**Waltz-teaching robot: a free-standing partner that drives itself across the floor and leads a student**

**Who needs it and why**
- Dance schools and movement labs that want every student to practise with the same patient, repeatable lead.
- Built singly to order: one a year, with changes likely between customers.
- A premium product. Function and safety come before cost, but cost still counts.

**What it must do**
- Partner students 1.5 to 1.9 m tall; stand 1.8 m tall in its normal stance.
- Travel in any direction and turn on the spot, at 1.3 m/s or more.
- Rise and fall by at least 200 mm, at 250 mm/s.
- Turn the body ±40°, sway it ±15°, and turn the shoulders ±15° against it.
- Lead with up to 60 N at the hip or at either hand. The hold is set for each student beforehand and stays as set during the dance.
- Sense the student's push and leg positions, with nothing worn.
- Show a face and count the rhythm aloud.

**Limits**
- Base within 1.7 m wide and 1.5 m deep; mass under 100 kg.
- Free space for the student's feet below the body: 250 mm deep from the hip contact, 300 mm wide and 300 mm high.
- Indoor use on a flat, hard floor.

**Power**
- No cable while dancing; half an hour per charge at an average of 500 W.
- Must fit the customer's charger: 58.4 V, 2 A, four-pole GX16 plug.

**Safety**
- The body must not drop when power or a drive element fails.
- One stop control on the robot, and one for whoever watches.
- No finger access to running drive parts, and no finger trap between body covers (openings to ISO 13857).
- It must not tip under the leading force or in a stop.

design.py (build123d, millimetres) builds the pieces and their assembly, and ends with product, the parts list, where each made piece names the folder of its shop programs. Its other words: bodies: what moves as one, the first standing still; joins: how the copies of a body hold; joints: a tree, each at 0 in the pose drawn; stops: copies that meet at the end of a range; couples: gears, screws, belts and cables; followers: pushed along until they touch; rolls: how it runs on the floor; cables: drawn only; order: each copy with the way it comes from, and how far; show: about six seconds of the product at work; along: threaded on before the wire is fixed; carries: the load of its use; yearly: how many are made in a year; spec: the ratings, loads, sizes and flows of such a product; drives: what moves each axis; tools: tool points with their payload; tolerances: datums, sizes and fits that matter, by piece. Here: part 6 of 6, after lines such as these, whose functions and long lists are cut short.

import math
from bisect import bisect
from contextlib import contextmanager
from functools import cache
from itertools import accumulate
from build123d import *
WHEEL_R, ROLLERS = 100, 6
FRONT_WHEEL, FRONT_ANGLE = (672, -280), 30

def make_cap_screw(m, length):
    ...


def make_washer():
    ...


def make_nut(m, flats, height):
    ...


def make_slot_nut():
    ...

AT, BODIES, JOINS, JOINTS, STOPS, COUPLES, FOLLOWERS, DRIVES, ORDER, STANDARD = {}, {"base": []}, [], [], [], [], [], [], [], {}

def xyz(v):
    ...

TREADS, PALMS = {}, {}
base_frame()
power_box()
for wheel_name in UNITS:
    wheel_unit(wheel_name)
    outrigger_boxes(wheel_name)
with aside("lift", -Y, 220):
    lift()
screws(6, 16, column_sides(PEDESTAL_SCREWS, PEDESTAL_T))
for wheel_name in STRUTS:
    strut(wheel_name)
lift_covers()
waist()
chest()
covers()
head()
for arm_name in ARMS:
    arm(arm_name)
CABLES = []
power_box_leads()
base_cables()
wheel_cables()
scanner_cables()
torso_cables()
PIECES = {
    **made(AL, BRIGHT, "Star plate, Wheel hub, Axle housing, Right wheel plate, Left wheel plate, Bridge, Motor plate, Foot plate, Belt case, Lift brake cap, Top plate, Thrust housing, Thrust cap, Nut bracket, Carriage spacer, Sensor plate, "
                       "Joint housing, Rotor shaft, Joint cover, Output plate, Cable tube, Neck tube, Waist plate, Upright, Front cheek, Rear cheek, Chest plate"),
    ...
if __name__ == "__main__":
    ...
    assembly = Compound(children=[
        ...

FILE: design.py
        *[p * make_nut(5, 8, 4.7) for p in AT["Nut M5"]],  # Nut M5
        *[p * make_cap_screw(3, 5) for p in AT["Screw M3x5"]],  # Screw M3x5
        *[p * make_cap_screw(3, 6) for p in AT["Screw M3x6"]],  # Screw M3x6
        *[p * make_cap_screw(3, 8) for p in AT["Screw M3x8"]],  # Screw M3x8
        *[p * make_cap_screw(3, 14) for p in AT["Screw M3x14"]],  # Screw M3x14
        *[p * make_cap_screw(3, 20) for p in AT["Screw M3x20"]],  # Screw M3x20
        *[p * make_cap_screw(4, 8) for p in AT["Screw M4x8"]],  # Screw M4x8
        *[p * make_cap_screw(4, 10) for p in AT["Screw M4x10"]],  # Screw M4x10
        *[p * make_cap_screw(4, 12) for p in AT["Screw M4x12"]],  # Screw M4x12
        *[p * make_cap_screw(4, 14) for p in AT["Screw M4x14"]],  # Screw M4x14
        *[p * make_cap_screw(4, 16) for p in AT["Screw M4x16"]],  # Screw M4x16
        *[p * make_cap_screw(4, 20) for p in AT["Screw M4x20"]],  # Screw M4x20
        *[p * make_cap_screw(4, 25) for p in AT["Screw M4x25"]],  # Screw M4x25
        *[p * make_cap_screw(4, 40) for p in AT["Screw M4x40"]],  # Screw M4x40
        *[p * make_cap_screw(4, 50) for p in AT["Screw M4x50"]],  # Screw M4x50
        *[p * make_cap_screw(5, 12) for p in AT["Screw M5x12"]],  # Screw M5x12
        *[p * make_cap_screw(5, 16) for p in AT["Screw M5x16"]],  # Screw M5x16
        *[p * make_cap_screw(5, 20) for p in AT["Screw M5x20"]],  # Screw M5x20
        *[p * make_cap_screw(5, 35) for p in AT["Screw M5x35"]],  # Screw M5x35
        *[p * make_cap_screw(6, 12) for p in AT["Screw M6x12"]],  # Screw M6x12
        *[p * make_cap_screw(6, 16) for p in AT["Screw M6x16"]],  # Screw M6x16
        *[p * make_cap_screw(6, 20) for p in AT["Screw M6x20"]],  # Screw M6x20
        *[p * make_cap_screw(6, 30) for p in AT["Screw M6x30"]],  # Screw M6x30
        *[p * make_cap_screw(6, 35) for p in AT["Screw M6x35"]],  # Screw M6x35
        *[p * make_cap_screw(8, 20) for p in AT["Screw M8x20"]],  # Screw M8x20
        *[p * make_cap_screw(8, 25) for p in AT["Screw M8x25"]],  # Screw M8x25
        *[p * make_cap_screw(10, 35) for p in AT["Screw M10x35"]],  # Screw M10x35
        *[p * make_cap_screw(10, 40) for p in AT["Screw M10x40"]],  # Screw M10x40
        *[p * make_slot_nut() for p in AT["Slot nut"]],  # Slot nut
        *[p * make_washer() for p in AT["Washer M8"]],  # Washer M8
    ])

STEP = 300  # a side step of the waltz
FRONT_TURN = math.degrees(STEP * math.sin(math.radians(FRONT_ANGLE)) / WHEEL_R)


def beat(steps, lift, waist, sway, frame):
    """One beat of the waltz: the base steps sideways while the body falls or rises, turns and sways."""
    return {"move": {"roll": steps * STEP, "left wheel": round(steps * FRONT_TURN, 1), "right wheel": round(steps * FRONT_TURN, 1), "lift": lift, "waist": waist, "sway": sway, "arm frame": frame}, "seconds": 1}


product = {
    "name": "Waltz-teaching robot",
    "yearly": 1,
    "pieces": PIECES,
    "bodies": BODIES,
    "joins": JOINS,
    "joints": JOINTS,
    "stops": STOPS,
    "couples": COUPLES,
    "followers": FOLLOWERS,
    "drives": DRIVES,
    "rolls": {"along": [1, 0, 0], "wheels": [["rear wheel", *TREADS["rear"]]]},
    "tools": [{"on": f"{name.capitalize()} hand-1", "at": xyz(palm), "payload_kg": 0} for name, palm in PALMS.items()],  # it carries nothing; it guides with 60 N
    # Supply: two packs of 24 V 10 Ah in series, through the isolator to the power board. Only the three wheel drives' plugs are alike, pin for pin; every other plug on the board has a header of its own kind.
    # Charging, 58.4 V 2 A: the socket joins ahead of the isolator, through a blocking diode and a 4 A fuse, so the robot charges switched off and the pins are dead. Without the socket's cap, the safety controller gives no start.
    # 48 V drive rail, 40 A fuse, behind two contactors in series. The first charges the drives through a 2 A fuse and a 22 ohm PTC, which shuts itself off on a shorted rail.
    # The second closes 0.5 s later, and only if the controller senses the rail at 45 V or more; if not, the first opens again.
    # Each wheel drive and the lift drive (10 A, 20 A peak in the motor) has a 15 A fuse and a 9 mm cable; the three joint drives (5 A, 10 A peak in the motor, 13 A from the rail together) share one, on the 6.5 mm trunk cable. Each pole has two cores of 1 mm2.
    # 48 V logic rail, 7.5 A fuse, on with the isolator: the pilot light and both converters, whose fixed 6 mm cables bring their outputs back to the board.
    # 24 V, 5 A fuse: safety controller, radio stop, force sensor, logic of the base's drives. 24 V, 3 A fuse, in the 7 mm control cable: joint drives and display. 12 V, 7.5 A fuse and a clamp: computer, and through it both scanners.
    # Stop: the mushroom button's two contacts carry test pulses of the safety controller, in the control cable, which has no 48 V core; the radio stop has its own two channels. A short or an open core stops the robot too,
    # and so does the chain of the seven drives' ready contacts, when one of them trips or loses its supply.
    # The controller then opens both safe torque off lines of all seven drives, both brake rails and each contactor's coil. The start button works only if both mirror contacts show the contactors open.
    # Brake rails, 24 V from the safety controller: 1.7 A for the lift's two brakes and the joints', 0.8 A for the wheels'. Each drive switches its own brake from its rail, so either the drive or the controller applies it.
    # The key switch, for pushing, moves the wheels' rail to plain 24 V, sets the release input of their three drives, and bars the start.
    # Wheels and lift: drive to motor on an 8 mm cable, to encoder and brake on a 6 mm cable. The limit switches, the braking resistor and the screw's brake go to the lift's drive, which trips when a parted belt takes the body's weight off it.
    # Waist, sway, arm frame: drive to stator and Hall sensors on a 6 mm lead, to the joint board (5 V, both encoder discs) on a 4 mm lead, to the brake on a 2 mm lead.
    # The field bus runs from the computer in the drives' cables. The force sensor goes to its interface and on to the computer. The display's amplifier feeds the speaker.
    "cables": CABLES,  # each ends at its plug; the plugs' shells are left off
    "tolerances": {"together": [["Twist stub", "Upper arm bar"]]},  # both dowel holes are reamed with the bar screwed into its fork, and the two stay a pair
    "order": ORDER,
    "show": [beat(0.3, -40, 25, 0, 8), beat(1, 50, 12, 12, 15), beat(1.1, 90, 0, 6, 0), beat(0.8, -40, -25, 0, -8), beat(0.1, 50, -12, -12, -15), beat(0, 0, 0, 0, 0)],
    "carries": [{"on": ["Hip pad-1"], "newtons": 60, "way": [0, 1, 0]}],
    "spec": {"grams": 91000, "volts": 48, "watts": 500, "run_hours": 0.5, "size": [None, None, 1800],
             "loads": [{"on": f"{name.capitalize()} hand-1", "newtons": 60, "way": [0, -1, 0], "at": xyz(palm)} for name, palm in PALMS.items()]},  # the whole guiding force on either hand
}
